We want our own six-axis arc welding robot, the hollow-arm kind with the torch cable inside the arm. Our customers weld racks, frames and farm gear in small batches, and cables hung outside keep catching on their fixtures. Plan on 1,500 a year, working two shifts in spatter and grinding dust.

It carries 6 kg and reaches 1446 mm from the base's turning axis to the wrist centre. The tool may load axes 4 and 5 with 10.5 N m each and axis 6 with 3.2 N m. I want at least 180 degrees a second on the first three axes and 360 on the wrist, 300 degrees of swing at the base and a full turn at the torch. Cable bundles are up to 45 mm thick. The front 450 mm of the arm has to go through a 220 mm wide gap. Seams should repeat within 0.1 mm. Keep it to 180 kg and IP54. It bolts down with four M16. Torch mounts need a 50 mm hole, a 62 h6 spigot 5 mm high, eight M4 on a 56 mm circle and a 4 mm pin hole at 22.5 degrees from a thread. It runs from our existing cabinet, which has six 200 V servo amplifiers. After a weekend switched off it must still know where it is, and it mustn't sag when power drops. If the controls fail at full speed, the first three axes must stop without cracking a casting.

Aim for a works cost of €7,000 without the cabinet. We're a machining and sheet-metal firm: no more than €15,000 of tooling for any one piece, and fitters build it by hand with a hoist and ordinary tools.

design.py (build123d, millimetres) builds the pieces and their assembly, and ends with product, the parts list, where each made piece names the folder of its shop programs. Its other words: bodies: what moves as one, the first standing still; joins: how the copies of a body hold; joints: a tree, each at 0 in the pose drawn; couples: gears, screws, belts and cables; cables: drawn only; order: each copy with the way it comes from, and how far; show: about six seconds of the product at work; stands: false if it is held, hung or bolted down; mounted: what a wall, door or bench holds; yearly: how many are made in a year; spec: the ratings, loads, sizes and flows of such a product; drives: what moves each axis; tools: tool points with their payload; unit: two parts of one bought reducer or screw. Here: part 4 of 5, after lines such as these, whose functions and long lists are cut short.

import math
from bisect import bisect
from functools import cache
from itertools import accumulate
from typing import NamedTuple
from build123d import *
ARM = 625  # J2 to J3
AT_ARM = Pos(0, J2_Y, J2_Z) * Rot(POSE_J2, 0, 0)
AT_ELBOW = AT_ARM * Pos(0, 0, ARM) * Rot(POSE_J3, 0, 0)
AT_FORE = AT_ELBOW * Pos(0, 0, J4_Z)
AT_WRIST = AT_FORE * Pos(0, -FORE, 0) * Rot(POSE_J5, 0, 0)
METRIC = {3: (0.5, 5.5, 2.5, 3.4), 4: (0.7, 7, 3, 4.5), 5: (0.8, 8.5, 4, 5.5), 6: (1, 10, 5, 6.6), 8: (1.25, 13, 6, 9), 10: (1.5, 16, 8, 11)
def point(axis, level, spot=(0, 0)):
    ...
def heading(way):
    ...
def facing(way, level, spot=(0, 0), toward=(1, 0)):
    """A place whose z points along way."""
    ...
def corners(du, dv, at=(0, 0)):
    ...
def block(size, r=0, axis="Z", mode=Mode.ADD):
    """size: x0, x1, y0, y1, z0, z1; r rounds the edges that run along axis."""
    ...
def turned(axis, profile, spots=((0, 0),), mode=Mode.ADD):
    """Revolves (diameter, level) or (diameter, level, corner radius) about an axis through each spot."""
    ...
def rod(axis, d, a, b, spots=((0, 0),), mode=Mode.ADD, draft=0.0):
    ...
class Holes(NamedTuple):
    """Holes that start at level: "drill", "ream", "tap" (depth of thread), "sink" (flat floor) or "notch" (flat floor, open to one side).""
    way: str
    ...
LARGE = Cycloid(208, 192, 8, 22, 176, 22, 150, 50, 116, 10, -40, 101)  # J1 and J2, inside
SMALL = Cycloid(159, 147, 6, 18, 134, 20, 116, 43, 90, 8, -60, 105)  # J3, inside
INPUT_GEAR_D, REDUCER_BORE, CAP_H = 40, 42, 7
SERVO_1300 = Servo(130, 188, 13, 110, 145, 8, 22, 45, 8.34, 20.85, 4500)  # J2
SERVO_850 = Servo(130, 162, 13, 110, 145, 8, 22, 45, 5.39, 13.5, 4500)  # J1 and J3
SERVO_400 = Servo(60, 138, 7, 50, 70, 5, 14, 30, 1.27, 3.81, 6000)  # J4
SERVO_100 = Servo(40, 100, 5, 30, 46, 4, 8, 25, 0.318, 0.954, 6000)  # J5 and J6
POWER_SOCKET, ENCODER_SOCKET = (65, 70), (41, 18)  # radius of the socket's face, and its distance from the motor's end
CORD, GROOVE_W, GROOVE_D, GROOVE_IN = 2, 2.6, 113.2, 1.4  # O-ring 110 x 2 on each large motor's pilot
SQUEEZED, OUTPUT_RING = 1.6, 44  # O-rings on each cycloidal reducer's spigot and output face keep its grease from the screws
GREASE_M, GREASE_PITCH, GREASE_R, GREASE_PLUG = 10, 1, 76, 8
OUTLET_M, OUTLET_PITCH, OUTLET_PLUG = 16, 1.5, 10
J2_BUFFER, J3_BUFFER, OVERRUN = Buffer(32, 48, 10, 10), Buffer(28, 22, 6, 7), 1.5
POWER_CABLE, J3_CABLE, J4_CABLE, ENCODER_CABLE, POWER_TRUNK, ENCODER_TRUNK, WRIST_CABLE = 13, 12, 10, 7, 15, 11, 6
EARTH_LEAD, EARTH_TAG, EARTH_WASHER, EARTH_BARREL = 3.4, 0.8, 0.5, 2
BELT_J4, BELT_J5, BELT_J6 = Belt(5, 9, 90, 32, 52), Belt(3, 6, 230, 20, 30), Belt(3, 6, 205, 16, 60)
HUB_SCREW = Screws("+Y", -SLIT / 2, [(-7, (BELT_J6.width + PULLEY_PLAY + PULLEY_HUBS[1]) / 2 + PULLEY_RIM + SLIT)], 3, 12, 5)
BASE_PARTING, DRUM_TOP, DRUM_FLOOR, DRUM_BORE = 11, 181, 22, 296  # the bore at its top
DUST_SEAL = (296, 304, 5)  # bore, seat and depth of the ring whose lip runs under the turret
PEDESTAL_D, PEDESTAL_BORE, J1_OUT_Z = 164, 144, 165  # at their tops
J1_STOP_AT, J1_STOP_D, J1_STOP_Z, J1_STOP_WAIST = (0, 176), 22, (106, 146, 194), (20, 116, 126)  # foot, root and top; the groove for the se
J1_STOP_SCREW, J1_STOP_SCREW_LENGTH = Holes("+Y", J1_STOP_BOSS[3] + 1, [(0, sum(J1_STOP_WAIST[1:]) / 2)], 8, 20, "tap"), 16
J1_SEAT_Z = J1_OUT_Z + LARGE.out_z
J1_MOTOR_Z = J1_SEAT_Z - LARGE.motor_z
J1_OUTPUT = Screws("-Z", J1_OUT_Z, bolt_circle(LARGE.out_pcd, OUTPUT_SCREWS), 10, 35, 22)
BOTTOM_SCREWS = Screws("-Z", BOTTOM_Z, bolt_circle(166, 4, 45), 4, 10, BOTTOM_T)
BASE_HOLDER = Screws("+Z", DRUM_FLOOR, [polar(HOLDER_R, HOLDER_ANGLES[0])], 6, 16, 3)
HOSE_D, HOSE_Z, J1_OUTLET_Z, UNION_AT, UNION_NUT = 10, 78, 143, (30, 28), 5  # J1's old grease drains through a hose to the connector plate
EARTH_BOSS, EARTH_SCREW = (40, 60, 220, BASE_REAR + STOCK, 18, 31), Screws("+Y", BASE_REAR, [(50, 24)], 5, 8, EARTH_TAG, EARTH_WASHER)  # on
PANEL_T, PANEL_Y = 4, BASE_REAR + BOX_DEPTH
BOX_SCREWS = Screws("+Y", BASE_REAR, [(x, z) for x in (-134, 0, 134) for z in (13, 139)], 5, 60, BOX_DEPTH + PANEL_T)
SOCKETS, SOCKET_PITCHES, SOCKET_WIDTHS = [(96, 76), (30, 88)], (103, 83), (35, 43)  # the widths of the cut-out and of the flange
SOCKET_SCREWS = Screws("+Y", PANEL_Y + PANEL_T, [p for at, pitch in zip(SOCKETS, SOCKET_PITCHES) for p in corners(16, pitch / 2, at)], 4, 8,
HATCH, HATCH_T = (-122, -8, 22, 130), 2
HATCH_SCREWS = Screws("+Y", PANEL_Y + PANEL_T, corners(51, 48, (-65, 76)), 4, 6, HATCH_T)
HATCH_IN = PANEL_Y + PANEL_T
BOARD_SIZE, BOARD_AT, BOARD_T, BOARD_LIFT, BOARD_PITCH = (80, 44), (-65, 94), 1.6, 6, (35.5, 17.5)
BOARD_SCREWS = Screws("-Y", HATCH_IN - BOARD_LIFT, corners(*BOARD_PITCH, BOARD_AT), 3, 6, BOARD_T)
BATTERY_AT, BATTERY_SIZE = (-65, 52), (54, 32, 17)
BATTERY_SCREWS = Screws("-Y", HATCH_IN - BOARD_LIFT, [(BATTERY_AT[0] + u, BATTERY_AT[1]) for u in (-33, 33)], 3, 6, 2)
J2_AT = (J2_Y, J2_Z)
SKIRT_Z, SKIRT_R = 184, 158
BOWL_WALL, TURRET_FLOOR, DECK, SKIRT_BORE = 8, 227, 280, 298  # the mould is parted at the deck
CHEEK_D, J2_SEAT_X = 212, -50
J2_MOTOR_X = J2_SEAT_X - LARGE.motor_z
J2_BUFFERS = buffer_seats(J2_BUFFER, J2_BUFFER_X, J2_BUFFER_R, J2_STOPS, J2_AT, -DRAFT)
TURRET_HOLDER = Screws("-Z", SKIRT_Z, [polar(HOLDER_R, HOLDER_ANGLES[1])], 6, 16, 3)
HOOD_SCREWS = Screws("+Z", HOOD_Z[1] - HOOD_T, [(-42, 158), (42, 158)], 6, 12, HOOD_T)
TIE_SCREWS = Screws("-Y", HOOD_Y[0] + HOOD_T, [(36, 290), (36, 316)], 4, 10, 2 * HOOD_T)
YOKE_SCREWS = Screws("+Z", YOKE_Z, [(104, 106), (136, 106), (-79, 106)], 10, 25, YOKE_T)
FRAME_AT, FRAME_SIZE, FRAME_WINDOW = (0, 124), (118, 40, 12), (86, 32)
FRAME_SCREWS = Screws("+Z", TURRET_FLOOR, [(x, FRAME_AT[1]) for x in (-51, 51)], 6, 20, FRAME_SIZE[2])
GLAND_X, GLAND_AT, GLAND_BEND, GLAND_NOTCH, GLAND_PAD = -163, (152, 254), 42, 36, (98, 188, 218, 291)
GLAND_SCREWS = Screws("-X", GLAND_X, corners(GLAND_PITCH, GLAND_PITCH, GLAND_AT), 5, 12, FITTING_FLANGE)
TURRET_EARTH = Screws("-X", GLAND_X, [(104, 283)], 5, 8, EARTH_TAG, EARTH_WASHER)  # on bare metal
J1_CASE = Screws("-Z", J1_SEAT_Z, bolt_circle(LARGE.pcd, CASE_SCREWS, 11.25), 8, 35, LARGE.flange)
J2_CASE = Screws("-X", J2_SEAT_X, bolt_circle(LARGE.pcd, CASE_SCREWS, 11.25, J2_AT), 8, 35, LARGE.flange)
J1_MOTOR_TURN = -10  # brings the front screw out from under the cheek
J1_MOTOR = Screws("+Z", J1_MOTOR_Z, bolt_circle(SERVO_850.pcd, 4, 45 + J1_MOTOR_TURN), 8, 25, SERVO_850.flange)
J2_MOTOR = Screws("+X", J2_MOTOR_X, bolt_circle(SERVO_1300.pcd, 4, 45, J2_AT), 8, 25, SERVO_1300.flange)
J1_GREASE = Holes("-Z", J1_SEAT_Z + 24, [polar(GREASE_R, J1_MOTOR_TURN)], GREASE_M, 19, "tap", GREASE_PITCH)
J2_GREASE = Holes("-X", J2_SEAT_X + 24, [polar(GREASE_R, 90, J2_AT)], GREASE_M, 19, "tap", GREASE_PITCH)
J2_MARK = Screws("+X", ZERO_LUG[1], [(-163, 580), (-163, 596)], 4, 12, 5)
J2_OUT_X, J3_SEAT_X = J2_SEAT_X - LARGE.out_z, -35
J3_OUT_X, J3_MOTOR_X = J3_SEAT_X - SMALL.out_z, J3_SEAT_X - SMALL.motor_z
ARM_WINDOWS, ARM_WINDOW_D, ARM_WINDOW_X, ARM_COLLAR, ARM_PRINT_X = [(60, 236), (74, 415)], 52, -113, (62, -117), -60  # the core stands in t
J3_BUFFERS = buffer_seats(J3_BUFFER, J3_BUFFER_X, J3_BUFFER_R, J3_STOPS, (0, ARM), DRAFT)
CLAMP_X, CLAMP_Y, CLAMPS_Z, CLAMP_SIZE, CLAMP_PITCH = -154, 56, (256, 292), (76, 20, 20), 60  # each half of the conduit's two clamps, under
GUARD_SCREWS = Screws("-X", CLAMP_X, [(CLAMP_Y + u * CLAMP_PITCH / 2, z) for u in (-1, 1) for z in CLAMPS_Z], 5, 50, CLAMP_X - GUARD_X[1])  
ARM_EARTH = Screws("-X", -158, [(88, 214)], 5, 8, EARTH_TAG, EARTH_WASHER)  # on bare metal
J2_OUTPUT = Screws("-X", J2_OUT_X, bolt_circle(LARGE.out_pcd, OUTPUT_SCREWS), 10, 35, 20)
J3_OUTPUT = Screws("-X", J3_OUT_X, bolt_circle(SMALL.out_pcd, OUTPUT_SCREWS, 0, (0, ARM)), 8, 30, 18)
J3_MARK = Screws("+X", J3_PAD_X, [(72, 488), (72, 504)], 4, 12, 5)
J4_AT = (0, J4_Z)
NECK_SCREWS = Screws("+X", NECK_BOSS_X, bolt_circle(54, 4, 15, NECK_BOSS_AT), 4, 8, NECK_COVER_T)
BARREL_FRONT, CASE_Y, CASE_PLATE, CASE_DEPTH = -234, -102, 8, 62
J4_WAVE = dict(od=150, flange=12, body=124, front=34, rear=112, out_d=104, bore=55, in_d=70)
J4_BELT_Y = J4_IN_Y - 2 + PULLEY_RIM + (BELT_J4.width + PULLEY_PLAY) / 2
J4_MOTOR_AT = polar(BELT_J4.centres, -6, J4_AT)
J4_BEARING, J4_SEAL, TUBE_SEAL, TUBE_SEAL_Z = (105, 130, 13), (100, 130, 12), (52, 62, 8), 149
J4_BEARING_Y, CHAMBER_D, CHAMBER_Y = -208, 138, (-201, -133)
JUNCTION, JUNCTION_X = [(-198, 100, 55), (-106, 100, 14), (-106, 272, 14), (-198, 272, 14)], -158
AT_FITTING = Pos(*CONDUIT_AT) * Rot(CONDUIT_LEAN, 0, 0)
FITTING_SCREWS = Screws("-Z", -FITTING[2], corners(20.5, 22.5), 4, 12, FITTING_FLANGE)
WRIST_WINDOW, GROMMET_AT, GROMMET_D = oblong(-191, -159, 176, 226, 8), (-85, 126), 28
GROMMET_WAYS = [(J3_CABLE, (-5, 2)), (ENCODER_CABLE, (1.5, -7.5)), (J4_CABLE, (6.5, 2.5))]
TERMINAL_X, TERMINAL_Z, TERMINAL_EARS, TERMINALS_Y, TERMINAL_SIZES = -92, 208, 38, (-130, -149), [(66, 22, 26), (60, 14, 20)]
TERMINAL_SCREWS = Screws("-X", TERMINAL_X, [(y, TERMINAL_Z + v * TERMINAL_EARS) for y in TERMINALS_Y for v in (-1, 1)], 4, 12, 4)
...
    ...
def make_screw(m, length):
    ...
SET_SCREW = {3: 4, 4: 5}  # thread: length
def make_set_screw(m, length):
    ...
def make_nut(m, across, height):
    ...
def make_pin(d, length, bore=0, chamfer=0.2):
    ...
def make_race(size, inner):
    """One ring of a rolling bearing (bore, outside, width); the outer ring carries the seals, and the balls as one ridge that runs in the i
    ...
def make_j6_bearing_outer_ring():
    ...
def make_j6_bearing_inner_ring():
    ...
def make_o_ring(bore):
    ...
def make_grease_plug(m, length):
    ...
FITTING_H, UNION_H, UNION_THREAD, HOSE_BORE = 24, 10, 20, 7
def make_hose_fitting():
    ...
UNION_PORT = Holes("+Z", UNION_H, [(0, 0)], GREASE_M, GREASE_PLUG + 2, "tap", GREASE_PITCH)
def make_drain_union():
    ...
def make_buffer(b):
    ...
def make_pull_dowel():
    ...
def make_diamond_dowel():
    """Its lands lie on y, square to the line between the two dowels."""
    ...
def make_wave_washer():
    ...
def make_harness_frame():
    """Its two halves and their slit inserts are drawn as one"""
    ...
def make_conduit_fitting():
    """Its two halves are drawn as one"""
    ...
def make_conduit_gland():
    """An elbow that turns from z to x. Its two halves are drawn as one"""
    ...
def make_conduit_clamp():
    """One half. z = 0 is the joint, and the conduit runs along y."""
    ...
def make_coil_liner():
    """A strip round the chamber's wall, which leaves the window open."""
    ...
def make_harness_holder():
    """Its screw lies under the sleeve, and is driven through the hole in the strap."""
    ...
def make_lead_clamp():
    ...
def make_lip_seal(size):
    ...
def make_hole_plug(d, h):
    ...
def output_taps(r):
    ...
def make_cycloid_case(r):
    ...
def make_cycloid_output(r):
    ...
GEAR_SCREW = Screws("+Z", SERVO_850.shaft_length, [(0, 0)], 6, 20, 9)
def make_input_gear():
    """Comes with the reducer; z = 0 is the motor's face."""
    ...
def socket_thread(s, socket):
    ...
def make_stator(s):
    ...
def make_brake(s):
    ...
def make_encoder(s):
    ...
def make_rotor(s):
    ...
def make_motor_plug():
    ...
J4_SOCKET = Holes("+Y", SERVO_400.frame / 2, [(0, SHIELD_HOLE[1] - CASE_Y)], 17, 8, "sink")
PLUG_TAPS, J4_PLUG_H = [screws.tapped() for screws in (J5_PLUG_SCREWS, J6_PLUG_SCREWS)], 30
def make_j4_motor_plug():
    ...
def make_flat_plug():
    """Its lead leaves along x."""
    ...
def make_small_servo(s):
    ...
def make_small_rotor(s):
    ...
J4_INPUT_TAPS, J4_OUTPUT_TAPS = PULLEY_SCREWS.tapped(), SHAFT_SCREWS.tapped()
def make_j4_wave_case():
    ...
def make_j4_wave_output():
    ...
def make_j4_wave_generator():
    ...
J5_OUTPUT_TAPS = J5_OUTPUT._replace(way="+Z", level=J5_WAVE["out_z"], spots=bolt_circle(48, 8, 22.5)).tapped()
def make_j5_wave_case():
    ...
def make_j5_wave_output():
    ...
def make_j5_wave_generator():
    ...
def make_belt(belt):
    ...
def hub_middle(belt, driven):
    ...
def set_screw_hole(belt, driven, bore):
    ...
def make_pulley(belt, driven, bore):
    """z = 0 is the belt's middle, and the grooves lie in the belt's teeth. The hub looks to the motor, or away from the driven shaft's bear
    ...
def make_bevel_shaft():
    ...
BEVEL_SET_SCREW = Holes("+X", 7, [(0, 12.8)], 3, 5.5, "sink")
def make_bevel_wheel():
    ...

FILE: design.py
def make_socket(pitch):
    """Bulkhead housing with its insert and locking lever; z = 0 is the plate's face."""
    (cut_w, w), h = SOCKET_WIDTHS, pitch / 2
    with BuildPart() as socket:
        block((-w / 2, w / 2, -h - 5, h + 5, 0, 4), 4)
        block((-w / 2 + 1, w / 2 - 1, 5.5 - h, h - 5.5, 4, 29), 5)
        block((0.5 - cut_w / 2, cut_w / 2 - 0.5, 11 - h, h - 11, -12, 0), 3)
        block((-17, 17, 9.5 - h, h - 9.5, 12, 29), 3, mode=Mode.SUBTRACT)
        block((-13, 13, 15.5 - h, h - 15.5, 12, 26), 2)
        block((-w / 2 - 3, 2 - w / 2, 15.5 - h, h - 15.5, 10, 34), 2, "Y")
        pierce("Z", METRIC[4][3], corners(16, h), 0, 4)
    return socket.part


def make_eared_box(size, ears, ear_t, m):
    """A box with a screw lug at each end of its x."""
    with BuildPart() as box:
        block((-size[0] / 2, size[0] / 2, -size[1] / 2, size[1] / 2, 0, size[2]), 3)
        block((-ears - 5, ears + 5, -6, 6, 0, ear_t), 3)
        pierce("Z", METRIC[m][3], [(-ears, 0), (ears, 0)], 0, ear_t)
    return box.part


def make_grommet(hole, depth, ways, squeeze=2):
    """A flanged plug, slit to each way, that closes on its cables as it is pressed into the hole."""
    with BuildPart() as grommet:
        turned("Z", [(0, -depth), (hole - 1, -depth), (hole + squeeze, 1.5 - depth), (hole + squeeze, 0), (hole + 6, 0), (hole + 6, 3, 1), (0, 3)])
        for d, at in ways:
            pierce("Z", d, [at], -depth, 3)
    return grommet.part


def make_lead_insert():
    with BuildPart() as insert:
        turned("Z", [(0, 0), (SHAFT_WAY_D, 0), (SHAFT_WAY_D + 0.6, 1), (SHAFT_WAY_D + 0.6, 30), (0, 30)])
        pierce("Z", WRIST_CABLE, LEAD_WAYS_AT, 0, 30)
    return insert.part


def make_dust_seal():
    (bore, seat, depth), gap = DUST_SEAL, SKIRT_Z - DRUM_TOP
    with BuildPart() as seal:
        turned("Z", [(bore, -depth), (seat + 0.6, -depth), (seat + 0.6, -0.5), (seat - 1, 0.4), (seat + 7, gap - 0.6), (seat + 6, gap + 0.5), (bore, 0.8)])
    return seal.part


def make_washer(bore, outside, t):
    with BuildPart() as washer:
        turned("Z", [(bore, 0), (outside, 0), (outside, t), (bore, t)])
    return washer.part


def make_ring_terminal():
    with BuildPart() as terminal:
        rod("Z", 9.5, 0, EARTH_TAG)
        block((0, 7.1, -1.7, 1.7, 0, EARTH_TAG))
        turned("X", [(2.4, 6.5), (4, 6.5), (4, 11.3), (2.4, 11.3)], [(0, EARTH_BARREL)])
        pierce("Z", 5.3, [(0, 0)], 0, EARTH_TAG)
    return terminal.part


def make_terminal_sleeve():
    with BuildPart() as sleeve:
        turned("X", [(4.06, 7.3), (4.9, 7.3), (4.9, 17.8), (4.06, 17.8)], [(0, EARTH_BARREL)])
    return sleeve.part


# ---------------------------------------------------------------- places
HERE = Location()
AT_J1, AT_J2, AT_J3 = facing("-Z", J1_SEAT_Z, toward=(0, 1)), facing("-X", J2_SEAT_X, J2_AT), AT_ELBOW * facing("-X", J3_SEAT_X)
AT_M1, AT_M2, AT_M3 = Rot(0, 0, J1_MOTOR_TURN) * AT_J1 * Pos(Z=LARGE.motor_z), AT_J2 * Pos(Z=LARGE.motor_z), AT_J3 * Pos(Z=SMALL.motor_z)
AT_J4, AT_J6 = AT_FORE * facing("-Y", 0), AT_WRIST * facing("-Y", 0)
EARTHS = [frame * facing(s.way, s.level, s.spots[0], toward) for frame, s, toward in ((HERE, EARTH_SCREW, (0, 1)), (HERE, TURRET_EARTH, (-1, 0)), (AT_ARM, ARM_EARTH, (0, -1)))]
AT_GLAND, AT_CONDUIT_END = facing("-X", GLAND_X, GLAND_AT, (-1, 0)), AT_ELBOW * AT_FITTING * facing("-Z", FITTING_SCREWS.level)
CLAMPS = [AT_ARM * facing(way, CLAMP_X - CLAMP_SIZE[2], (CLAMP_Y, z)) for way in ("+X", "-X") for z in CLAMPS_Z]
AT_STOP_SCREW = facing("+Y", J1_STOP_AT[1] + J1_STOP_WAIST[0] / 2 + J1_STOP_SCREW_LENGTH, J1_STOP_SCREW.spots[0])
AT_OUTPUTS = [facing("-Z", J1_OUT_Z), AT_ARM * facing("-X", J2_OUT_X), AT_ARM * facing("-X", J3_OUT_X, (0, ARM))]
AT_PINION, AT_TRUNNION = AT_J6 * Pos(X=OFFSET), AT_WRIST * facing("+X", 0)
TO_J4, TO_J5, TO_J6 = [tuple(b - a for a, b in zip(motor, axis)) for motor, axis in ((J4_MOTOR_AT, J4_AT), (J5_MOTOR_AT, J5_AT), (J6_MOTOR_AT, J5_AT))]
AT_M4, AT_M5, AT_M6 = AT_ELBOW * facing("+Y", CASE_Y, J4_MOTOR_AT), AT_FORE * facing("-X", J5_PLATE_X, J5_MOTOR_AT, (-1, 0)), AT_FORE * facing("+X", J6_PLATE_X, J6_MOTOR_AT)

AT_R4, AT_R5, AT_R6 = AT_ELBOW * facing("+Y", CASE_Y, J4_MOTOR_AT, TO_J4), AT_FORE * facing("-X", J5_PLATE_X, J5_MOTOR_AT, TO_J5), AT_FORE * facing("+X", J6_PLATE_X, J6_MOTOR_AT, TO_J6)
AT_B4, AT_B5, AT_B6 = AT_R4 * Pos(Z=J4_BELT_Y - CASE_Y), AT_R5 * Pos(Z=BELT_LIFT), AT_R6 * Pos(Z=BELT_LIFT)
AT_P4, AT_P5, AT_P6 = AT_B4 * Pos(X=BELT_J4.centres), AT_B5 * Pos(X=BELT_J5.centres), AT_B6 * Pos(X=BELT_J6.centres)
AT_IN4, AT_IN5, AT_IN6 = AT_ELBOW * facing("-Y", 0, J4_AT, TO_J4), AT_FORE * facing("-X", J5_SEAT_X, J5_AT, TO_J5), AT_FORE * facing("+X", OFFSET, J5_AT, TO_J6)


def plug_place(motor, s, socket, toward):
    return motor * facing("+X", socket[0], (0, socket[1] - s.length), toward)


PLUGS = [plug_place(*p) for p in ((AT_M1, SERVO_850, POWER_SOCKET, (0, 1)), (AT_M1, SERVO_850, ENCODER_SOCKET, (-1, 0)), (AT_M2, SERVO_1300, POWER_SOCKET, (1, 0)),
                                  (AT_M2, SERVO_1300, ENCODER_SOCKET, (1, 0)), (AT_M3, SERVO_850, POWER_SOCKET, (0, 1)), (AT_M3, SERVO_850, ENCODER_SOCKET, (-1, 0)))]
FLAT_PLUGS = [motor * facing("+Y", SERVO_100.frame / 2, (0, z), (s, 0)) for motor, s in ((AT_M5, -1), (AT_M6, 1)) for z in SMALL_SOCKETS]
AT_J4_PLUG, AT_UNION, AT_OUTLET = AT_M4 * facing("+Y", J4_SOCKET.level, J4_SOCKET.spots[0]), facing("+Y", HATCH_IN, UNION_AT), facing("-Z", J1_OUTLET_Z)
GREASE_PLUGS = [facing("+Z", J1_MOTOR_Z, J1_GREASE.spots[0]), facing("+X", J2_MOTOR_X, J2_GREASE.spots[0]), AT_UNION * Pos(Z=UNION_H),
                *(frame * facing(port.way, port.level, port.spots[0]) for frame, port in ((AT_ELBOW, J3_GREASE), *((AT_WRIST, port) for port in WRIST_GREASE)))]
OUTLET_PLUGS = [AT_ARM * facing("-X", J2_OUTPUT.head), AT_ARM * facing("-X", J3_OUTPUT.head, (0, ARM))]
SHOULDER_BUFFERS, ELBOW_BUFFERS = J2_BUFFERS.places, [AT_ARM * place for place in J3_BUFFERS.places]
HOLDERS = [facing(screw.way, screw.level, screw.spots[0], screw.spots[0]) for screw in (BASE_HOLDER, TURRET_HOLDER)]


def set_screw_place(pulley, belt, driven, bore):
    return pulley * facing("+X", bore / 2 - FLAT_DEPTH + SET_SCREW[4 if bore > 8 else 3], (0, hub_middle(belt, driven)))


# Each set of screws: its body, the place that its sizes refer to, and the set.
SCREWS = {
    "J1 output screw": ("base", HERE, J1_OUTPUT), "Bottom screw": ("base", HERE, BOTTOM_SCREWS), "Base holder screw": ("base", HERE, BASE_HOLDER),
    "Earth screw": ("base", HERE, EARTH_SCREW), "Box screw": ("base", HERE, BOX_SCREWS), "Socket screw": ("base", HERE, SOCKET_SCREWS), "Hatch screw": ("base", HERE, HATCH_SCREWS),
    "Board screw": ("base", HERE, BOARD_SCREWS), "Battery screw": ("base", HERE, BATTERY_SCREWS),
    "J1 case screw": ("turret", HERE, J1_CASE), "J2 case screw": ("turret", HERE, J2_CASE), "J1 motor screw": ("turret", HERE, J1_MOTOR), "J2 motor screw": ("turret", HERE, J2_MOTOR),
    "Yoke screw": ("turret", HERE, YOKE_SCREWS), "Hood screw": ("turret", HERE, HOOD_SCREWS), "J2 zero screw": ("turret", HERE, J2_MARK),
    "Turret holder screw": ("turret", HERE, TURRET_HOLDER), "Tie plate screw": ("turret", HERE, TIE_SCREWS), "Frame screw": ("turret", HERE, FRAME_SCREWS), "Gland screw": ("turret", HERE, GLAND_SCREWS),
    "Turret earth screw": ("turret", HERE, TURRET_EARTH), "Arm earth screw": ("arm", AT_ARM, ARM_EARTH), "Hub screw": ("J6 input", AT_P6, HUB_SCREW),
    "J1 gear screw": ("J1 rotor", AT_M1, GEAR_SCREW), "J2 gear screw": ("J2 rotor", AT_M2, GEAR_SCREW), "J3 gear screw": ("J3 rotor", AT_M3, GEAR_SCREW),
    "J2 output screw": ("arm", AT_ARM, J2_OUTPUT), "J3 output screw": ("arm", AT_ARM, J3_OUTPUT), "Guard screw": ("arm", AT_ARM, GUARD_SCREWS), "J3 zero screw": ("arm", AT_ARM, J3_MARK),
    "J3 case screw": ("elbow", AT_ELBOW, J3_CASE), "J3 motor screw": ("elbow", AT_ELBOW, J3_MOTOR), "J4 case screw": ("elbow", AT_ELBOW, J4_CASE),
    "J4 plate screw": ("elbow", AT_ELBOW, J4_PLATE), "J4 motor screw": ("elbow", AT_ELBOW, J4_MOTOR), "Case cover screw": ("elbow", AT_ELBOW, CASE_SCREWS_SET),
    "Junction screw": ("elbow", AT_ELBOW, JUNCTION_SCREWS), "Terminal screw": ("elbow", AT_ELBOW, TERMINAL_SCREWS), "Shield screw": ("elbow", AT_ELBOW, SHIELD_SCREWS),
    "Neck screw": ("elbow", AT_ELBOW, NECK_SCREWS), "Fitting screw": ("elbow", AT_ELBOW * AT_FITTING, FITTING_SCREWS), "Lead clamp screw": ("elbow", AT_ELBOW, LEAD_CLAMP_SCREW),
    "Tube screw": ("elbow", AT_ELBOW, TUBE_SCREWS), "J4 pulley screw": ("J4 input", AT_IN4, PULLEY_SCREWS),
    "J4 output screw": ("forearm", AT_J4, SHAFT_SCREWS), "Root screw": ("forearm", AT_J4, ROOT_SCREWS), "J5 output screw": ("forearm", AT_FORE, J5_OUTPUT),
    "J5 plate screw": ("forearm", AT_FORE, J5_PLATE), "J6 plate screw": ("forearm", AT_FORE, J6_PLATE), "J5 motor screw": ("forearm", AT_M5, WRIST_MOTOR), "J6 motor screw": ("forearm", AT_M6, WRIST_MOTOR),
    "J5 plug screw": ("forearm", AT_M5, J5_PLUG_SCREWS), "J6 plug screw": ("forearm", AT_M6, J6_PLUG_SCREWS), "Motor hatch screw": ("forearm", AT_FORE, LID_SCREWS),
    "Near cover screw": ("forearm", AT_FORE, NEAR_SCREWS), "Far cover screw": ("forearm", AT_FORE, FAR_SCREWS), "J5 shaft screw": ("J5 input", AT_IN5, J5_INPUT),
    "J5 case screw": ("wrist", AT_WRIST, J5_CASE), "Trunnion screw": ("wrist", AT_WRIST, TRUNNION_SCREWS), "Seal ring screw": ("wrist", AT_WRIST, SEAL_RING_SCREWS),
    "Ring gear screw": ("flange", AT_J6, GEAR_SCREWS)}


def fitted(name):
    _, frame, screws = SCREWS[name]
    return [frame * place * make_screw(screws.m, screws.length) for place in screws.places()]


if __name__ == "__main__":
    large_case, large_output, input_gear, motor_plug = make_cycloid_case(LARGE), make_cycloid_output(LARGE), make_input_gear(), make_motor_plug()
    stator, brake, encoder, rotor = make_stator(SERVO_850), make_brake(SERVO_850), make_encoder(SERVO_850), make_rotor(SERVO_850)
    wrist_servo, wrist_rotor, wrist_plate, zero_plate = make_small_servo(SERVO_100), make_small_rotor(SERVO_100), make_wrist_motor_plate(), make_zero_plate()
    small_inner, small_outer, set_screw, sleeve_screw = make_race(SMALL_BEARING, True), make_race(SMALL_BEARING, False), make_set_screw(3, SET_SCREW[3]), make_set_screw(3, SLEEVE_SCREW_LENGTH)
    standoff, o_ring, root_washer = make_pin(STANDOFF_D, BOARD_LIFT + HATCH_T, 3), make_o_ring(SERVO_850.pilot), make_washer(*ROOT_WASHER)
    output_ring, spigot_ring, shim, nut = make_o_ring(OUTPUT_RING), make_o_ring(LARGE.body), make_washer(*SHIM), make_nut(4, 7, 3.2)
    grease_plug, outlet_plug, arm_cap, access_plug = make_grease_plug(GREASE_M, GREASE_PLUG), make_grease_plug(OUTLET_M, OUTLET_PLUG), make_hole_plug(ARM_WINDOW_D, CAP_H), make_hole_plug(ACCESS_D, ACCESS_PLUG_H)
    buffer, j3_buffer, holder, flat_plug, clamp = make_buffer(J2_BUFFER), make_buffer(J3_BUFFER), make_harness_holder(), make_flat_plug(), make_conduit_clamp()
    earth_terminal, earth_sleeve, earth_washer, wave_washer = make_ring_terminal(), make_terminal_sleeve(), make_washer(5.3, 10, EARTH_WASHER), make_wave_washer()
    terminals = [AT_ELBOW * facing("-X", TERMINAL_X, (y, TERMINAL_Z), (0, 1)) for y in TERMINALS_Y]
    small_bearings = [*(AT_PINION * Pos(Z=z) for z in PINION_BEARINGS_Z), *(AT_TRUNNION * Pos(Z=x) for x in BEVEL_BEARINGS_X)]
    assembly = Compound(children=[
        HERE * make_base(),  # Base-1
        HERE * make_bottom_cover(),  # Bottom cover-1
        Pos(*J1_STOP_AT) * make_j1_stop(),  # J1 stop-1
        AT_STOP_SCREW * make_set_screw(J1_STOP_SCREW.d, J1_STOP_SCREW_LENGTH),  # Stop screw-1
        *[at * holder for at in HOLDERS],  # Harness holder
        AT_OUTLET * make_hose_fitting(),  # Drain fitting-1
        AT_UNION * make_drain_union(),  # Drain union-1
        AT_UNION * Pos(Z=-PANEL_T - UNION_NUT) * make_nut(OUTLET_M, 22, UNION_NUT),  # Drain nut-1
        Pos(Z=DRUM_TOP) * make_dust_seal(),  # Dust seal-1
        *[at * earth_terminal for at in EARTHS],  # Earth terminal
        *[at * earth_sleeve for at in EARTHS],  # Earth sleeve
        *[at * Pos(Z=EARTH_TAG) * earth_washer for at in EARTHS],  # Earth washer
        HERE * make_connector_box(),  # Connector box-1
        HERE * make_connector_plate(),  # Connector plate-1
        facing("+Y", HATCH_IN, SOCKETS[0], (-1, 0)) * make_socket(SOCKET_PITCHES[0]),  # Power socket-1
        facing("+Y", HATCH_IN, SOCKETS[1]) * make_socket(SOCKET_PITCHES[1]),  # Encoder socket-1
        HERE * make_battery_hatch(),  # Battery hatch-1
        *[facing("-Y", HATCH_IN + HATCH_T, at) * standoff for at in STANDOFF_SPOTS],  # Standoff
        facing("-Y", BOARD_SCREWS.level, BOARD_AT) * make_battery_board(),  # Battery board-1
        facing("-Y", BATTERY_SCREWS.level, BATTERY_AT) * make_eared_box(BATTERY_SIZE, 33, BATTERY_SCREWS.grip, 3),  # Battery pack-1
        HERE * make_turret(),  # Turret-1
        *[at * large_case for at in (AT_J1, AT_J2)],  # Large reducer case
        *[at * large_output for at in (AT_J1, AT_ARM * facing("-X", J2_SEAT_X))],  # Large reducer output
        *[at * input_gear for at in (AT_M1, AT_M2)],  # Large reducer input gear
        *[at * stator for at in (AT_M1, AT_M3)],  # Motor 850 stator
        *[at * rotor for at in (AT_M1, AT_M3)],  # Motor 850 rotor
        *[at * brake for at in (AT_M1, AT_M3)],  # Motor 850 brake
        *[at * encoder for at in (AT_M1, AT_M3)],  # Motor 850 encoder
        AT_M2 * make_stator(SERVO_1300),  # Motor 1300 stator-1
        AT_M2 * make_rotor(SERVO_1300),  # Motor 1300 rotor-1
        AT_M2 * make_brake(SERVO_1300),  # Motor 1300 brake-1
        AT_M2 * make_encoder(SERVO_1300),  # Motor 1300 encoder-1
        *[at * motor_plug for at in PLUGS[:4]],  # Motor plug
        *[at * motor_plug for at in PLUGS[4:]],  # J3 motor plug
        *[at * Pos(Z=GROOVE_IN + GROOVE_W / 2) * o_ring for at in (AT_M1, AT_M2, AT_M3)],  # Motor O-ring
        *[at * Pos(Z=SQUEEZED / 2) * output_ring for at in AT_OUTPUTS],  # Output O-ring
        *[at * Pos(Z=-GROOVE_W / 2) * spigot_ring for at in (AT_J1, AT_J2)],  # Large case O-ring
        AT_J3 * Pos(Z=-GROOVE_W / 2) * make_o_ring(SMALL.body),  # J3 case O-ring-1
        *[at * outlet_plug for at in OUTLET_PLUGS],  # Outlet plug
        *[at * grease_plug for at in GREASE_PLUGS],  # Grease plug
        HERE * make_lifting_yoke(),  # Lifting yoke-1
        HERE * make_hood(),  # Hood-1
        HERE * make_tie_plate(),  # Tie plate-1
        *[facing("+Y", TIE_SCREWS.level, at) * nut for at in TIE_SCREWS.spots],  # Tie plate nut
        Pos(*FRAME_AT, TURRET_FLOOR) * make_harness_frame(),  # Harness frame-1
        AT_GLAND * make_conduit_gland(),  # Conduit gland-1
        *[at * buffer for at in SHOULDER_BUFFERS],  # Buffer
        *[at * j3_buffer for at in ELBOW_BUFFERS],  # J3 buffer
        facing("+X", J2_MARK.level, (J2_MARK.spots[0][0], J2_MARK.spots[0][1] + 8)) * zero_plate,  # Zero plate-1
        AT_ARM * facing("+X", J3_MARK.level, (J3_MARK.spots[0][0], J3_MARK.spots[0][1] + 8)) * zero_plate,  # Zero plate-2
        AT_ARM * make_lower_arm(),  # Lower arm-1
        AT_ARM * make_cable_guard(),  # Cable guard-1
        *[at * clamp for at in CLAMPS],  # Conduit clamp
        *[AT_ARM * facing("+X", ARM_WINDOW_X, at) * arm_cap for at in ARM_WINDOWS],  # Arm cap
        AT_ELBOW * make_neck_cover(),  # Neck cover-1
        AT_ELBOW * make_elbow(),  # Elbow-1
        AT_J3 * make_cycloid_case(SMALL),  # J3 reducer case-1
        AT_ARM * facing("-X", J3_SEAT_X, (0, ARM)) * make_cycloid_output(SMALL),  # J3 reducer output-1
        AT_M3 * input_gear,  # J3 reducer input gear-1
        AT_J4 * make_j4_wave_case(),  # J4 reducer case-1
        AT_J4 * make_j4_wave_output(),  # J4 reducer output-1
        AT_IN4 * make_j4_wave_generator(),  # J4 wave generator-1
        AT_M4 * make_small_servo(SERVO_400),  # Motor 400 case-1
        AT_R4 * make_small_rotor(SERVO_400),  # Motor 400 rotor-1
        AT_M4 * make_j4_motor_plate(),  # J4 motor plate-1
        AT_B4 * make_pulley(BELT_J4, False, SERVO_400.shaft),  # J4 motor pulley-1
        set_screw_place(AT_B4, BELT_J4, False, SERVO_400.shaft) * make_set_screw(4, SET_SCREW[4]),  # Set screw M4-1
        AT_P4 * make_pulley(BELT_J4, True, J4_WAVE["bore"]),  # J4 pulley-1
        AT_B4 * make_belt(BELT_J4),  # J4 belt-1
        AT_ELBOW * make_case_cover(),  # Case cover-1
        AT_J4 * make_torch_tube(),  # Torch tube-1
        AT_ELBOW * make_motor_shield(),  # Motor shield-1
        AT_ELBOW * make_junction_cover(),  # Junction cover-1
        terminals[0] * make_eared_box(TERMINAL_SIZES[0], TERMINAL_EARS, TERMINAL_SCREWS.grip, TERMINAL_SCREWS.m),  # Terminal block-1
        terminals[1] * make_eared_box(TERMINAL_SIZES[1], TERMINAL_EARS, TERMINAL_SCREWS.grip, TERMINAL_SCREWS.m),  # Encoder terminal block-1
        AT_ELBOW * facing("+Y", JUNCTION[1][0], GROMMET_AT) * make_grommet(GROMMET_D, 6, GROMMET_WAYS),  # Elbow grommet-1
        AT_FORE * make_coil_liner(),  # Coil liner-1
        AT_J4_PLUG * make_j4_motor_plug(),  # J4 motor plug-1
        AT_ELBOW * facing("-X", TERMINAL_X, LEAD_CLAMP_AT) * make_lead_clamp(),  # Lead clamp-1
        AT_CONDUIT_END * make_conduit_fitting(),  # Conduit fitting-1
        AT_J4 * make_j4_shaft(),  # J4 shaft-1
        AT_J4 * Pos(Z=-J4_BEARING_Y) * make_race(J4_BEARING, True),  # J4 bearing inner-1
        AT_J4 * Pos(Z=-J4_BEARING_Y) * make_race(J4_BEARING, False),  # J4 bearing outer-1
        AT_J4 * Pos(Z=-BARREL_FRONT - J4_SEAL[2]) * make_lip_seal(J4_SEAL),  # J4 seal-1
        AT_J4 * Pos(Z=TUBE_SEAL_Z) * make_lip_seal(TUBE_SEAL),  # Tube seal-1
        AT_J4 * Pos(*SHAFT_WAY_AT, 204) * make_lead_insert(),  # Lead insert-1
        AT_J4 * Pos(*ROOT_DOWEL_AT, -ROOT_Y - ROOT_DOWEL[1] / 2) * make_pin(*ROOT_DOWEL, chamfer=1),  # Root dowel-1
        AT_FORE * make_forearm(),  # Forearm-1
        *[AT_J4 * Pos(*at, ROOT_SCREWS.head) * root_washer for at in ROOT_SCREWS.spots],  # Root washer
        AT_FORE * facing("+X", NEAR_INNER + 0.5, KEY_HOLE_AT) * make_hole_plug(KEY_HOLE_D, KEY_PLUG_H),  # Key hole plug-1
        *[AT_FORE * facing("-Y", BRIDGE[0][0] + ACCESS_PLUG_H + 0.5, at) * access_plug for at in ACCESS_SPOTS],  # Access plug
        AT_FORE * make_motor_hatch(),  # Motor hatch-1
        *[at * flat_plug for at in FLAT_PLUGS],  # Wrist motor plug
        AT_FORE * make_near_cover(),  # Near cover-1
        AT_FORE * make_far_cover(),  # Far cover-1
        *[at * wrist_servo for at in (AT_M5, AT_M6)],  # Motor 100 case
        *[at * wrist_rotor for at in (AT_R5, AT_R6)],  # Motor 100 rotor

        *[at * wrist_plate for at in (AT_M5, AT_M6)],  # Wrist motor plate
        AT_B5 * make_pulley(BELT_J5, False, 8),  # J5 motor pulley-1
        AT_P5 * make_pulley(BELT_J5, True, 8),  # J5 pulley-1
        AT_B5 * make_belt(BELT_J5),  # J5 belt-1
        AT_B6 * make_pulley(BELT_J6, False, 8),  # J6 motor pulley-1
        AT_P6 * make_pulley(BELT_J6, True, 8),  # J6 pulley-1
        AT_B6 * make_belt(BELT_J6),  # J6 belt-1
        *[set_screw_place(*p, 8) * set_screw for p in ((AT_B5, BELT_J5, False), (AT_P5, BELT_J5, True), (AT_B6, BELT_J6, False))],  # Set screw M3
        AT_PINION * facing("+X", 3 - FLAT_DEPTH + SET_SCREW[3], BEVEL_SET_SCREW.spots[0]) * set_screw,  # Set screw M3-4
        *[AT_WRIST * facing("+X", OFFSET + SLEEVE_FLAT + SLEEVE_SCREW_LENGTH, at) * sleeve_screw for at in SLEEVE_SCREWS.spots],  # Sleeve screw
        AT_WRIST * make_wrist_body(),  # Wrist body-1
        AT_WRIST * facing("-X", J5_SEAT_X) * make_j5_wave_case(),  # J5 reducer case-1
        AT_FORE * facing("-X", J5_SEAT_X, J5_AT) * make_j5_wave_output(),  # J5 reducer output-1
        AT_IN5 * make_j5_wave_generator(),  # J5 wave generator-1
        AT_IN5 * make_j5_shaft(),  # J5 shaft-1
        AT_IN5 * Pos(Z=INPUT_BEARING_Z) * make_race(INPUT_BEARING, True),  # Input bearing inner-1
        AT_IN5 * Pos(Z=INPUT_BEARING_Z) * make_race(INPUT_BEARING, False),  # Input bearing outer-1
        AT_FORE * facing("+X", J5_BOSS_X, J5_DOWELS[0]) * make_pull_dowel(),  # Dowel-1
        AT_FORE * facing("+X", J5_BOSS_X, J5_DOWELS[1]) * make_diamond_dowel(),  # Diamond dowel-1
        AT_TRUNNION * make_trunnion(),  # Trunnion-1
        AT_TRUNNION * Pos(Z=J5_BEARING_X) * make_race(J5_BEARING, True),  # J5 bearing inner-1
        AT_TRUNNION * Pos(Z=J5_BEARING_X) * make_race(J5_BEARING, False),  # J5 bearing outer-1
        *[at * small_inner for at in small_bearings],  # Small bearing inner
        *[at * small_outer for at in small_bearings],  # Small bearing outer
        AT_IN6 * make_bevel_shaft(),  # Bevel shaft-1
        AT_PINION * make_bevel_wheel(),  # Bevel wheel-1
        AT_PINION * make_pinion_shaft(),  # Pinion shaft-1
        AT_PINION * make_pinion_sleeve(),  # Pinion sleeve-1
        *[at * Pos(Z=z - SHIM[2]) * shim for at, z in ((AT_PINION, PINION_BEARINGS_Z[0]), (AT_TRUNNION, BEVEL_BEARINGS_X[0]))],  # Bevel shim
        *[at * Pos(Z=z) * wave_washer for at, z in zip((AT_PINION, AT_TRUNNION), SPRING_SEATS)],  # Wave washer
        AT_TRUNNION * Pos(Z=BEVEL_SEAL_X) * make_lip_seal(BEVEL_SEAL),  # Bevel seal-1
        AT_J6 * make_ring_gear(),  # Ring gear-1
        AT_J6 * make_tool_flange(),  # Tool flange-1
        AT_J6 * Pos(Z=J6_BEARING_Z) * make_j6_bearing_inner_ring(),  # J6 bearing inner-1
        AT_J6 * Pos(Z=J6_BEARING_Z) * make_j6_bearing_outer_ring(),  # J6 bearing outer-1
        AT_J6 * make_seal_ring(),  # Seal ring-1
        AT_J6 * Pos(Z=SEAL_RING_Z[2] - J6_SEAL[2]) * make_lip_seal(J6_SEAL),  # J6 seal-1
        AT_J6 * Pos(Z=45) * make_lip_seal(GEAR_SEAL),  # Gear seal-1
        *fitted("J1 output screw"),  # J1 output screw
        *fitted("Bottom screw"),  # Bottom screw
        *fitted("Base holder screw"),  # Base holder screw
        *fitted("Turret holder screw"),  # Turret holder screw
        *fitted("Tie plate screw"),  # Tie plate screw
        *fitted("Neck screw"),  # Neck screw
        *fitted("Frame screw"),  # Frame screw
        *fitted("Gland screw"),  # Gland screw
        *fitted("Fitting screw"),  # Fitting screw
        *fitted("Turret earth screw"),  # Turret earth screw
        *fitted("Arm earth screw"),  # Arm earth screw
        *fitted("Hub screw"),  # Hub screw
        *fitted("Lead clamp screw"),  # Lead clamp screw
        *fitted("J5 plug screw"),  # J5 plug screw
        *fitted("J6 plug screw"),  # J6 plug screw
        *fitted("Motor hatch screw"),  # Motor hatch screw
        *fitted("Earth screw"),  # Earth screw
        *fitted("Box screw"),  # Box screw
        *fitted("Socket screw"),  # Socket screw
        *fitted("Hatch screw"),  # Hatch screw
        *fitted("Board screw"),  # Board screw
        *fitted("Battery screw"),  # Battery screw
        *fitted("J1 case screw"),  # J1 case screw
        *fitted("J2 case screw"),  # J2 case screw
        *fitted("J1 motor screw"),  # J1 motor screw
        *fitted("J2 motor screw"),  # J2 motor screw
        *fitted("Yoke screw"),  # Yoke screw
        *fitted("Hood screw"),  # Hood screw
        *fitted("J2 zero screw"),  # J2 zero screw
        *fitted("J1 gear screw"),  # J1 gear screw
        *fitted("J2 gear screw"),  # J2 gear screw
        *fitted("J3 gear screw"),  # J3 gear screw
        *fitted("J2 output screw"),  # J2 output screw
        *fitted("J3 output screw"),  # J3 output screw
        *fitted("Guard screw"),  # Guard screw
        *fitted("J3 zero screw"),  # J3 zero screw
        *fitted("J3 case screw"),  # J3 case screw
        *fitted("J3 motor screw"),  # J3 motor screw
        *fitted("J4 case screw"),  # J4 case screw
        *fitted("J4 plate screw"),  # J4 plate screw
        *fitted("J4 motor screw"),  # J4 motor screw
        *fitted("Case cover screw"),  # Case cover screw
        *fitted("Junction screw"),  # Junction screw
        *fitted("Terminal screw"),  # Terminal screw
        *fitted("Shield screw"),  # Shield screw
        *fitted("Tube screw"),  # Tube screw
        *fitted("J4 pulley screw"),  # J4 pulley screw
        *fitted("J4 output screw"),  # J4 output screw
        *fitted("Root screw"),  # Root screw
        *fitted("J5 output screw"),  # J5 output screw
        *fitted("J5 plate screw"),  # J5 plate screw
        *fitted("J6 plate screw"),  # J6 plate screw
        *fitted("J5 motor screw"),  # J5 motor screw
        *fitted("J6 motor screw"),  # J6 motor screw
        *fitted("Near cover screw"),  # Near cover screw
        *fitted("Far cover screw"),  # Far cover screw
        *fitted("J5 shaft screw"),  # J5 shaft screw
        *fitted("J5 case screw"),  # J5 case screw
        *fitted("Trunnion screw"),  # Trunnion screw
        *fitted("Seal ring screw"),  # Seal ring screw
        *fitted("Ring gear screw"),  # Ring gear screw
    ])


# ---------------------------------------------------------------- product
def spot(frame, *at):
    return tuple(round(v, 3) for v in (frame * Pos(*at)).position)


def way_of(frame, *along):
    return tuple(round(v, 6) for v in ((frame * Pos(*along)).position - frame.position).normalized())


def copies(name, *numbers):
    """All screws of a set, or the numbered copies of a piece."""
    return [f"{name}-{k}" for k in numbers or range(1, len(SCREWS[name][2].spots) + 1)]


def named(text):
    """'Base, Buffer-2' names Base-1 and Buffer-2."""
    return [name if name.rpartition("-")[2].isdigit() else name + "-1" for name in text.split(", ")]


def made(folder, material, finish=None):
    return {"folder": folder, "material": material, "finish": finish or WHITE}


def bought(name, material, finish, grams, *taps):
    return {"bought": name, "material": material, "finish": finish, "grams": grams, "threads": [t for holes in taps for t in holes]}


def thread(holes, pitch):
    return [{"male": False, "d": holes.d, "pitch": pitch, "from": tuple(point(holes.way, holes.level, s)), "to": tuple(point(holes.way, holes.level - holes.depth, s))} for s in holes.spots]


def male_thread(d, pitch, length):
    return [{"male": True, "d": d, "pitch": pitch, "from": (0, 0, 0), "to": (0, 0, -length)}]


def hinge(name, on, moves, frame, travel=None, pose=0):
    return {"name": name, "type": "hinge", "on": on, "moves": moves, "at": spot(frame, 0, 0, 0), "axis": way_of(frame, 0, 0, 1), **({"range": [v - pose for v in travel]} if travel else {})}


def drive(joint, by, motor, ratio, efficiency, speed, limits=(math.inf, math.inf)):
    """Motor torque x ratio x efficiency, or the gearing's own rated and peak torque where these are lower."""
    rated, peak = [round(min(torque * ratio * efficiency, limit), 1) for torque, limit in zip((motor.torque, motor.peak), limits)]
    return {"joint": joint, "by": named(by), "rated": rated, "peak": peak, "speed": speed, "brake": True}


def put(names, frame=HERE, along=(0, 0, 1), travel=60):
    return {"put": named(names) if isinstance(names, str) else names, "from": way_of(frame, *along), "travel": travel}


def step(frame, along, travel):
    return tuple(travel * v for v in way_of(frame, *along))


def join(group, frame, along, travel):
    return put(["@" + group], frame, along, travel)


def drive_in(name):
    _, frame, screws = SCREWS[name]
    return put(copies(name), frame, tuple(heading(screws.way)), screws.length + 2)


def screw_in(name, places, k):
    return put(f"{name}-{k}", places[k - 1], (0, 0, 1), 12)


WHITE, BLACK, STEEL, IRON, ALLOY = "#f3f2ee paint", "#1c1c1e paint", "bright steel", "ductile iron", "aluminium A356"
RV_LARGE = "two-stage cycloidal reducer size 100, 101 to 1, 1000 N m, with main bearings, seals and input gear"
RV_SMALL = "two-stage cycloidal reducer size 42, 105 to 1, 412 N m, with main bearings, seals and input gear"
WAVE_J4 = "strain wave reducer, large-bore unit 32, 50 to 1, 43 N m, bore 55, sealed and greased for life"
WAVE_J5 = "strain wave reducer, flat unit 20, 50 to 1, 17 N m, with crossed roller bearing, sealed and greased for life"
MOTOR = {s: f"AC servo motor 200 V {watts} W, {s.torque} N m, {s.rpm} rpm at most, frame {s.frame}, with oil seal, 24 V holding brake of {s.torque} N m or more and absolute encoder" for s, watts in ((SERVO_1300, 1300), (SERVO_850, 850), (SERVO_400, 400), (SERVO_100, 100))}
BEVELS = "straight bevel gear set, module 1, 16 and 24 teeth, hardened and lapped"
RING_TERMINAL = "crimp ring terminal M5, blue, 1.5-2.5 mm2"
BEARINGS = {"J4 bearing": ("thin section bearing 105 x 130 x 13, radial, sealed, C3, 20.8 kN", 135, 185), "J5 bearing": ("thin section bearing 50 x 65 x 7, radial, sealed, C3, 6.1 kN", 20, 32),
            "J6 bearing": ("crossed roller bearing 70 x 100 x 13, split outer ring, 27.7 kN", 150, 200)}
PULLEYS = {"J4 motor pulley": (BELT_J4, False, SERVO_400.shaft, 75), "J4 pulley": (BELT_J4, True, J4_WAVE["bore"], 96), "J5 motor pulley": (BELT_J5, False, 8, 9),
           "J5 pulley": (BELT_J5, True, 8, 19), "J6 motor pulley": (BELT_J6, False, 8, 6)}

PIECES = {
    "Base": made("base", IRON), "Turret": made("turret", IRON), "Lower arm": made("lower_arm", IRON), "Elbow": made("elbow", ALLOY), "Forearm": made("forearm", ALLOY),
    "Wrist body": made("wrist_body", ALLOY), "Connector box": made("connector_box", ALLOY), "Near cover": made("near_cover", ALLOY), "Far cover": made("far_cover", ALLOY),
    "Case cover": made("case_cover", ALLOY), "Junction cover": made("junction_cover", ALLOY), "Seal ring": made("seal_ring", "aluminium 6061-T6"),
    "Bottom cover": made("bottom_cover", "steel DC01"), "Connector plate": made("connector_plate", "mild steel S235"), "Battery hatch": made("battery_hatch", "steel DC01"),
    "Hood": made("hood", "steel DC01"), "Cable guard": made("cable_guard", "steel DC01"), "Motor shield": made("motor_shield", "mild steel S235", BLACK),
    "Lifting yoke": made("lifting_yoke", "mild steel S235", "#f7a21b paint"), "Zero plate": made("zero_plate", "mild steel S235"), "J1 stop": made("j1_stop", "structural steel S355", "zinc steel"),
    "Tie plate": made("tie_plate", "steel DC01"), "Neck cover": made("neck_cover", "steel DC01"), "Motor hatch": made("motor_hatch", "steel DC01"),
    "J4 motor plate": made("j4_motor_plate", "mild steel S235", "zinc steel"), "Wrist motor plate": made("wrist_motor_plate", "mild steel S235", "zinc steel"),
    "J4 shaft": made("j4_shaft", "steel C45", "blackened steel"), "Torch tube": made("torch_tube", "aluminium 6061-T6", "aluminium"), "J5 shaft": made("j5_shaft", "steel C45", "blackened steel"),
    "Trunnion": made("trunnion", "steel C45", "blackened steel"), "Pinion sleeve": made("pinion_sleeve", "steel C45", STEEL), "Pinion shaft": made("pinion_shaft", "alloy steel 42CrMo4", STEEL),
    "Ring gear": made("ring_gear", "alloy steel 42CrMo4", STEEL), "Tool flange": made("tool_flange", "alloy steel 42CrMo4", "grey steel"), "Battery board": made("battery_board", "FR4", "green plastic"),
    "Large reducer case": bought(RV_LARGE, "alloy steel", WHITE, 4700), "Large reducer output": bought(RV_LARGE, "alloy steel", STEEL, 8300, output_taps(LARGE).threads()),
    "Large reducer input gear": bought(RV_LARGE, "alloy steel", STEEL, 330),
    "J3 reducer case": bought(RV_SMALL, "alloy steel", WHITE, 2200), "J3 reducer output": bought(RV_SMALL, "alloy steel", STEEL, 4100, output_taps(SMALL).threads()),
    "J3 reducer input gear": bought(RV_SMALL, "alloy steel", STEEL, 330),
    "J4 reducer case": bought(WAVE_J4, "alloy steel", "grey steel", 2500), "J4 reducer output": bought(WAVE_J4, "bearing steel", STEEL, 1050, J4_OUTPUT_TAPS.threads()),
    "J4 wave generator": bought(WAVE_J4, "alloy steel", STEEL, 620, J4_INPUT_TAPS.threads()),
    "J5 reducer case": bought(WAVE_J5, "alloy steel", "grey steel", 480), "J5 reducer output": bought(WAVE_J5, "bearing steel", STEEL, 190, J5_OUTPUT_TAPS.threads()),
    "J5 wave generator": bought(WAVE_J5, "alloy steel", STEEL, 85, J5_INPUT.tapped().threads()),
    **{f"Motor {watts} {part}": entry for s, watts, stator_g, rotor_g in ((SERVO_850, 850, 4600, 1700), (SERVO_1300, 1300, 5900, 2400)) for part, entry in (
        ("stator", bought(MOTOR[s], "steel", BLACK, stator_g, thread(socket_thread(s, POWER_SOCKET), 1))), ("rotor", bought(MOTOR[s], "steel", STEEL, rotor_g, GEAR_SCREW.tapped().threads())),
        ("brake", bought(MOTOR[s], "steel", BLACK, 900)), ("encoder", bought(MOTOR[s], "aluminium", BLACK, 350, thread(socket_thread(s, ENCODER_SOCKET), 1))))},
    "Motor 400 case": bought(MOTOR[SERVO_400], "steel", BLACK, 1500, thread(J4_SOCKET, 1)), "Motor 400 rotor": bought(MOTOR[SERVO_400], "steel", STEEL, 400),
    "Motor 100 case": bought(MOTOR[SERVO_100], "steel", BLACK, 500, *(taps.threads() for taps in PLUG_TAPS)), "Motor 100 rotor": bought(MOTOR[SERVO_100], "steel", STEEL, 130),
    "J4 motor plug": bought("keyed circular hybrid plug M17, power, brake and encoder, 9 A 630 V, IP67", "zinc", BLACK, 40, male_thread(J4_SOCKET.d, 1, J4_SOCKET.depth)),
    "Wrist motor plug": bought("keyed flat motor plug, 6 poles, 3 A 250 V, IP65, with locking screw hole", "PA6-GF30", "black plastic", 4),
    **{name: bought(f"keyed circular elbow plug M20, 30 A 250 V, IP67, {look}", "zinc", finish, 80, male_thread(20, 1, 8)) for name, look, finish in (("Motor plug", "black", BLACK), ("J3 motor plug", "nickel", "nickel"))},
    **{name: {"bought": f"ORING {bore}x{CORD}", "material": "rubber NBR"} for name, bore in (("Motor O-ring", SERVO_850.pilot), ("Output O-ring", OUTPUT_RING), ("Large case O-ring", LARGE.body), ("J3 case O-ring", SMALL.body))},
    "Grease plug": bought("hex socket plug DIN 906, M10 x 1", "steel", "zinc steel", 4, male_thread(GREASE_M, GREASE_PITCH, GREASE_PLUG)),
    "Outlet plug": bought("hex socket plug DIN 906, M16 x 1.5", "steel", "zinc steel", 13, male_thread(OUTLET_M, OUTLET_PITCH, OUTLET_PLUG)),
    "Drain fitting": bought("push-in fitting M16 x 1.5, straight, for 10 mm hose", "brass", "nickel", 42, male_thread(OUTLET_M, OUTLET_PITCH, OUTLET_PLUG)),
    "Drain union": bought("push-in bulkhead union M16 x 1.5, for 10 mm hose, port M10 x 1", "brass", "nickel", 50, male_thread(OUTLET_M, OUTLET_PITCH, UNION_THREAD), UNION_PORT.threads()),
    "Drain nut": bought("lock nut M16 x 1.5", "brass", "nickel", 9, Holes("+Z", UNION_NUT, [(0, 0)], OUTLET_M, UNION_NUT, "tap", OUTLET_PITCH).threads()),
    **{name: bought(f"timing pulley HTD {belt.pitch}M, {belt.driven if driven else belt.motor} teeth, {belt.width} mm belt, two flanges, bore {bore}" + " with flat" * (bore < J4_WAVE["bore"]), "aluminium 6061", "aluminium", grams,
                    thread(set_screw_hole(belt, driven, bore), 0.7 if bore > 8 else 0.5) if bore < J4_WAVE["bore"] else []) for name, (belt, driven, bore, grams) in PULLEYS.items()},
    "J6 pulley": bought(f"timing pulley HTD {BELT_J6.pitch}M, {BELT_J6.driven} teeth, {BELT_J6.width} mm belt, two flanges, clamp hub, bore 8 with flat", "aluminium 6061", "aluminium", 68, HUB_SCREW.tapped().threads()),
    **{name: {**bought(f"timing belt round-tooth {b.pitch} mm, {b.width} wide, endless, {b.teeth * b.pitch} long, {b.teeth} teeth", "rubber", "black rubber", grams), "flexible": True}
       for name, b, grams in (("J4 belt", BELT_J4, 14), ("J5 belt", BELT_J5, 10), ("J6 belt", BELT_J6, 9))},
    "Bevel shaft": bought(BEVELS, "alloy steel", STEEL, 18), "Bevel wheel": bought(BEVELS, "alloy steel", STEEL, 13, thread(BEVEL_SET_SCREW, 0.5)),
    **{f"{name} {ring}": bought(kind, "bearing steel", "ground steel", grams) for name, (kind, *weights) in BEARINGS.items() for ring, grams in zip(("inner", "outer"), weights)},
    "Small bearing inner": {"bought": "BEARING 688"}, "Small bearing outer": {"bought": "BEARING 688"}, "Input bearing inner": {"bought": "BEARING 6805"}, "Input bearing outer": {"bought": "BEARING 6805"},
    **{name: bought("rotary shaft seal {} x {} x {}, type A, nbr".format(*size), "rubber NBR", "black rubber", grams) for name, size, grams in (("J4 seal", J4_SEAL, 65), ("J6 seal", J6_SEAL, 36), ("Gear seal", GEAR_SEAL, 5), ("Tube seal", TUBE_SEAL, 10), ("Bevel seal", BEVEL_SEAL, 1))},
    "Dust seal": bought("axial lip dust seal 296 x 304 x 8, nbr", "rubber NBR", "black rubber", 34),
    "Arm cap": bought("hole plug 52 x 7, white", "TPE", "#f3f2ee plastic", 6), "Access plug": bought("hole plug 14 x 5, white", "TPE", "#f3f2ee plastic", 0.5),
    "Key hole plug": bought("hole plug 6 x 4, white", "TPE", "#f3f2ee plastic", 0.1),
    "Power socket": bought("heavy-duty connector size 16 B, bulkhead housing with 40-pole insert, 16 A 500 V, IP65", "aluminium", "grey paint", 230),
    "Encoder socket": bought("heavy-duty connector size 10 B, bulkhead housing with 42-pole insert, 10 A 250 V, IP65", "aluminium", "grey paint", 190),
    "Harness holder": bought("hinged conduit holder 40 mm, with strain relief insert", "PA6", "black plastic", 26),
    "Lead clamp": bought("flat cable clamp for four cables of 6, with rubber lining", "PA6", "black plastic", 4), "Lead insert": bought("slit sealing insert 17 mm, for four cables of 6", "rubber EPDM", "black rubber", 5),
    "Battery pack": bought("lithium battery pack 3.6 V 5 Ah, two ER14505 cells with fuse, holder and plug", "ABS", "black plastic", 52),
    "Terminal block": bought("plug-in double-deck terminal block, 2 x 12 poles, pitch 5.08, 20 A 400 V, with screw flanges", "PA6 V0", "grey plastic", 55),
    "Encoder terminal block": bought("plug-in double-deck terminal block, 2 x 16 poles, pitch 3.5, 8 A 160 V, with screw flanges", "PA6 V0", "grey plastic", 26),
    "Harness frame": bought("split cable entry frame 118 x 40 for a cut-out of 86 x 32, with slit strain relief inserts for six cables, IP54", "PA6", "black plastic", 56),
    "Conduit gland": bought("split flange elbow, 90 degrees, for 34.5 mm corrugated conduit, with locking ribs and strain relief", "PA6", "black plastic", 70),
    "Conduit fitting": bought("split flange fitting, straight, for 34.5 mm corrugated conduit, with locking ribs and strain relief", "PA6", "black plastic", 27),
    "Conduit clamp": bought("half shell of a ribbed clamp for 34.5 mm corrugated conduit, holes 60 apart", "PA6", "black plastic", 22),
    "Coil liner": {**bought("self-adhesive sliding strip, polyamide, 34 x 1", "PA6", "white plastic", 14), "flexible": True},
    "Elbow grommet": bought("slit sealing insert 28 mm, for cables of 12, 10 and 7", "rubber EPDM", "black rubber", 5),
    "Earth terminal": bought(RING_TERMINAL, "copper, tinned", "tin", 0.8), "Earth sleeve": bought(RING_TERMINAL, "pvc", "blue plastic", 0.1), "Earth washer": {"bought": "DIN137 M5"},
    **{name: bought(f"crush buffer for emergency stops, co-polyester elastomer, {b.d} x {b.h}, {joules} J, on a steel plate with M{b.m} stud", "TPE", "#eee9d8 plastic", grams, male_thread(b.m, METRIC[b.m][0], b.stud))
       for name, b, joules, grams in (("Buffer", J2_BUFFER, 540, 60), ("J3 buffer", J3_BUFFER, 190, 24))},
    "Wave washer": {**bought("wave spring washer for bearing 625, 15.6 x 12.8 x 0.2, 20 N", "spring steel", STEEL, 0.098), "flexible": True},
    "Root washer": bought("small washer ISO 7092 M8, 300 HV", "steel", "zinc steel", 1.5), "Stop screw": {"bought": f"ISO4026 M{J1_STOP_SCREW.d}x{J1_STOP_SCREW_LENGTH}"},
    "Dowel": bought("pull dowel 5 m6 x 12, hardened, with M3 thread", "steel", "ground steel", 1.5, DOWEL_THREAD.threads()),
    "Diamond dowel": bought(f"diamond locating pin, shank 5 m6 x 7, head {DIAMOND_D} x 5, hardened, with M3 thread", "steel", "ground steel", 1.2, DOWEL_THREAD.threads()),
    "Root dowel": {"bought": "ISO2338 {}x{}".format(*ROOT_DOWEL)}, "Tie plate nut": {"bought": "ISO4032 M4", "finish": "zinc steel"},
    "Bevel shim": bought("shim ring 8 x 11, chosen from 0.1 to 0.3 thick", "steel", STEEL, 0.07), "Sleeve screw": {"bought": f"ISO4026 M3x{SLEEVE_SCREW_LENGTH}"},
    "Standoff": {"bought": "STANDOFF M3x8"}, "Set screw M3": {"bought": "ISO4026 M3x4"}, "Set screw M4": {"bought": "ISO4026 M4x5"},
    **{name: {"bought": f"ISO4762 M{s.m}x{s.length}", "finish": "blackened steel" if "motor screw" in name else "zinc steel"} for name, (_, _, s) in SCREWS.items()}}

WRIST_PLUGS, ROOT_WASHERS = copies("Wrist motor plug", 1, 2, 3, 4), copies("Root washer", *range(1, len(ROOT_SCREWS.spots) + 1))
MEMBERS = {
    "base": "Base, Large reducer output-1, Output O-ring-1, Dust seal",
    "turret": "Turret, Large reducer case-1, Large reducer case-2, Motor 850 stator-1, Motor 850 brake-1, Motor 850 encoder-1, Motor 1300 stator, Motor 1300 brake, Motor 1300 encoder, "
              "Motor plug-1, Motor plug-2, Motor plug-3, Motor plug-4, Lifting yoke, Hood, Tie plate, Tie plate nut-1, Tie plate nut-2, Harness frame, Conduit gland, Buffer-1, Buffer-2, Harness holder-2, Zero plate-1, "
              "Motor O-ring-1, Motor O-ring-2, Grease plug-1, Grease plug-2, Earth terminal-2, Earth sleeve-2, Earth washer-2, Large case O-ring-1, Large case O-ring-2",
    "arm": "Lower arm, Large reducer output-2, J3 reducer output, Cable guard, Zero plate-2, Arm cap-1, Arm cap-2, Outlet plug-1, Outlet plug-2, J3 buffer-1, J3 buffer-2, Output O-ring-2, Output O-ring-3, "
           "Conduit clamp-1, Conduit clamp-2, Conduit clamp-3, Conduit clamp-4, Earth terminal-3, Earth sleeve-3, Earth washer-3",
    "elbow": "Elbow, J3 reducer case, Motor 850 stator-2, Motor 850 brake-2, Motor 850 encoder-2, J3 motor plug-1, J3 motor plug-2, Neck cover, J4 reducer case, Motor 400 case, J4 motor plate, J4 belt, "
             "Case cover, Torch tube, Motor shield, Junction cover, Terminal block, Encoder terminal block, Elbow grommet, J4 motor plug, Lead clamp, Coil liner, Conduit fitting, J4 bearing outer, J4 seal, Motor O-ring-3, J3 case O-ring, Grease plug-4",
    "forearm": "Forearm, J4 shaft, J4 reducer output, J4 bearing inner, Near cover, Far cover, Motor 100 case-1, Motor 100 case-2, Wrist motor plate-1, Wrist motor plate-2, J5 belt, J6 belt, "
               "J5 reducer output, Dowel, Diamond dowel, J5 bearing outer, Input bearing outer, Tube seal, Lead insert, Root dowel, Motor hatch, Access plug-1, Access plug-2, Key hole plug, " + ", ".join(WRIST_PLUGS + ROOT_WASHERS),
    "wrist": "Wrist body, J5 reducer case, Trunnion, J5 bearing inner, Small bearing outer-1, Small bearing outer-2, Small bearing outer-3, Small bearing outer-4, Pinion sleeve, Sleeve screw-1, Sleeve screw-2, "
             "J6 bearing outer, Seal ring, J6 seal, Gear seal, Bevel seal, Wave washer-1, Wave washer-2, Grease plug-5, Grease plug-6, Grease plug-7, Grease plug-8",
    "flange": "Tool flange, Ring gear, J6 bearing inner",
    "J1 rotor": "Motor 850 rotor-1, Large reducer input gear-1", "J2 rotor": "Motor 1300 rotor, Large reducer input gear-2", "J3 rotor": "Motor 850 rotor-2, J3 reducer input gear",
    "J4 input": "J4 wave generator, J4 pulley", "J4 rotor": "Motor 400 rotor, J4 motor pulley, Set screw M4",
    "J5 input": "J5 wave generator, J5 shaft, J5 pulley, Set screw M3-2, Input bearing inner", "J5 rotor": "Motor 100 rotor-1, J5 motor pulley, Set screw M3-1",
    "J6 pinion": "Pinion shaft, Bevel wheel, Set screw M3-4, Small bearing inner-1, Small bearing inner-2, Bevel shim-1",
    "J6 input": "Bevel shaft, J6 pulley, Small bearing inner-3, Small bearing inner-4, Bevel shim-2", "J6 rotor": "Motor 100 rotor-2, J6 motor pulley, Set screw M3-3"}
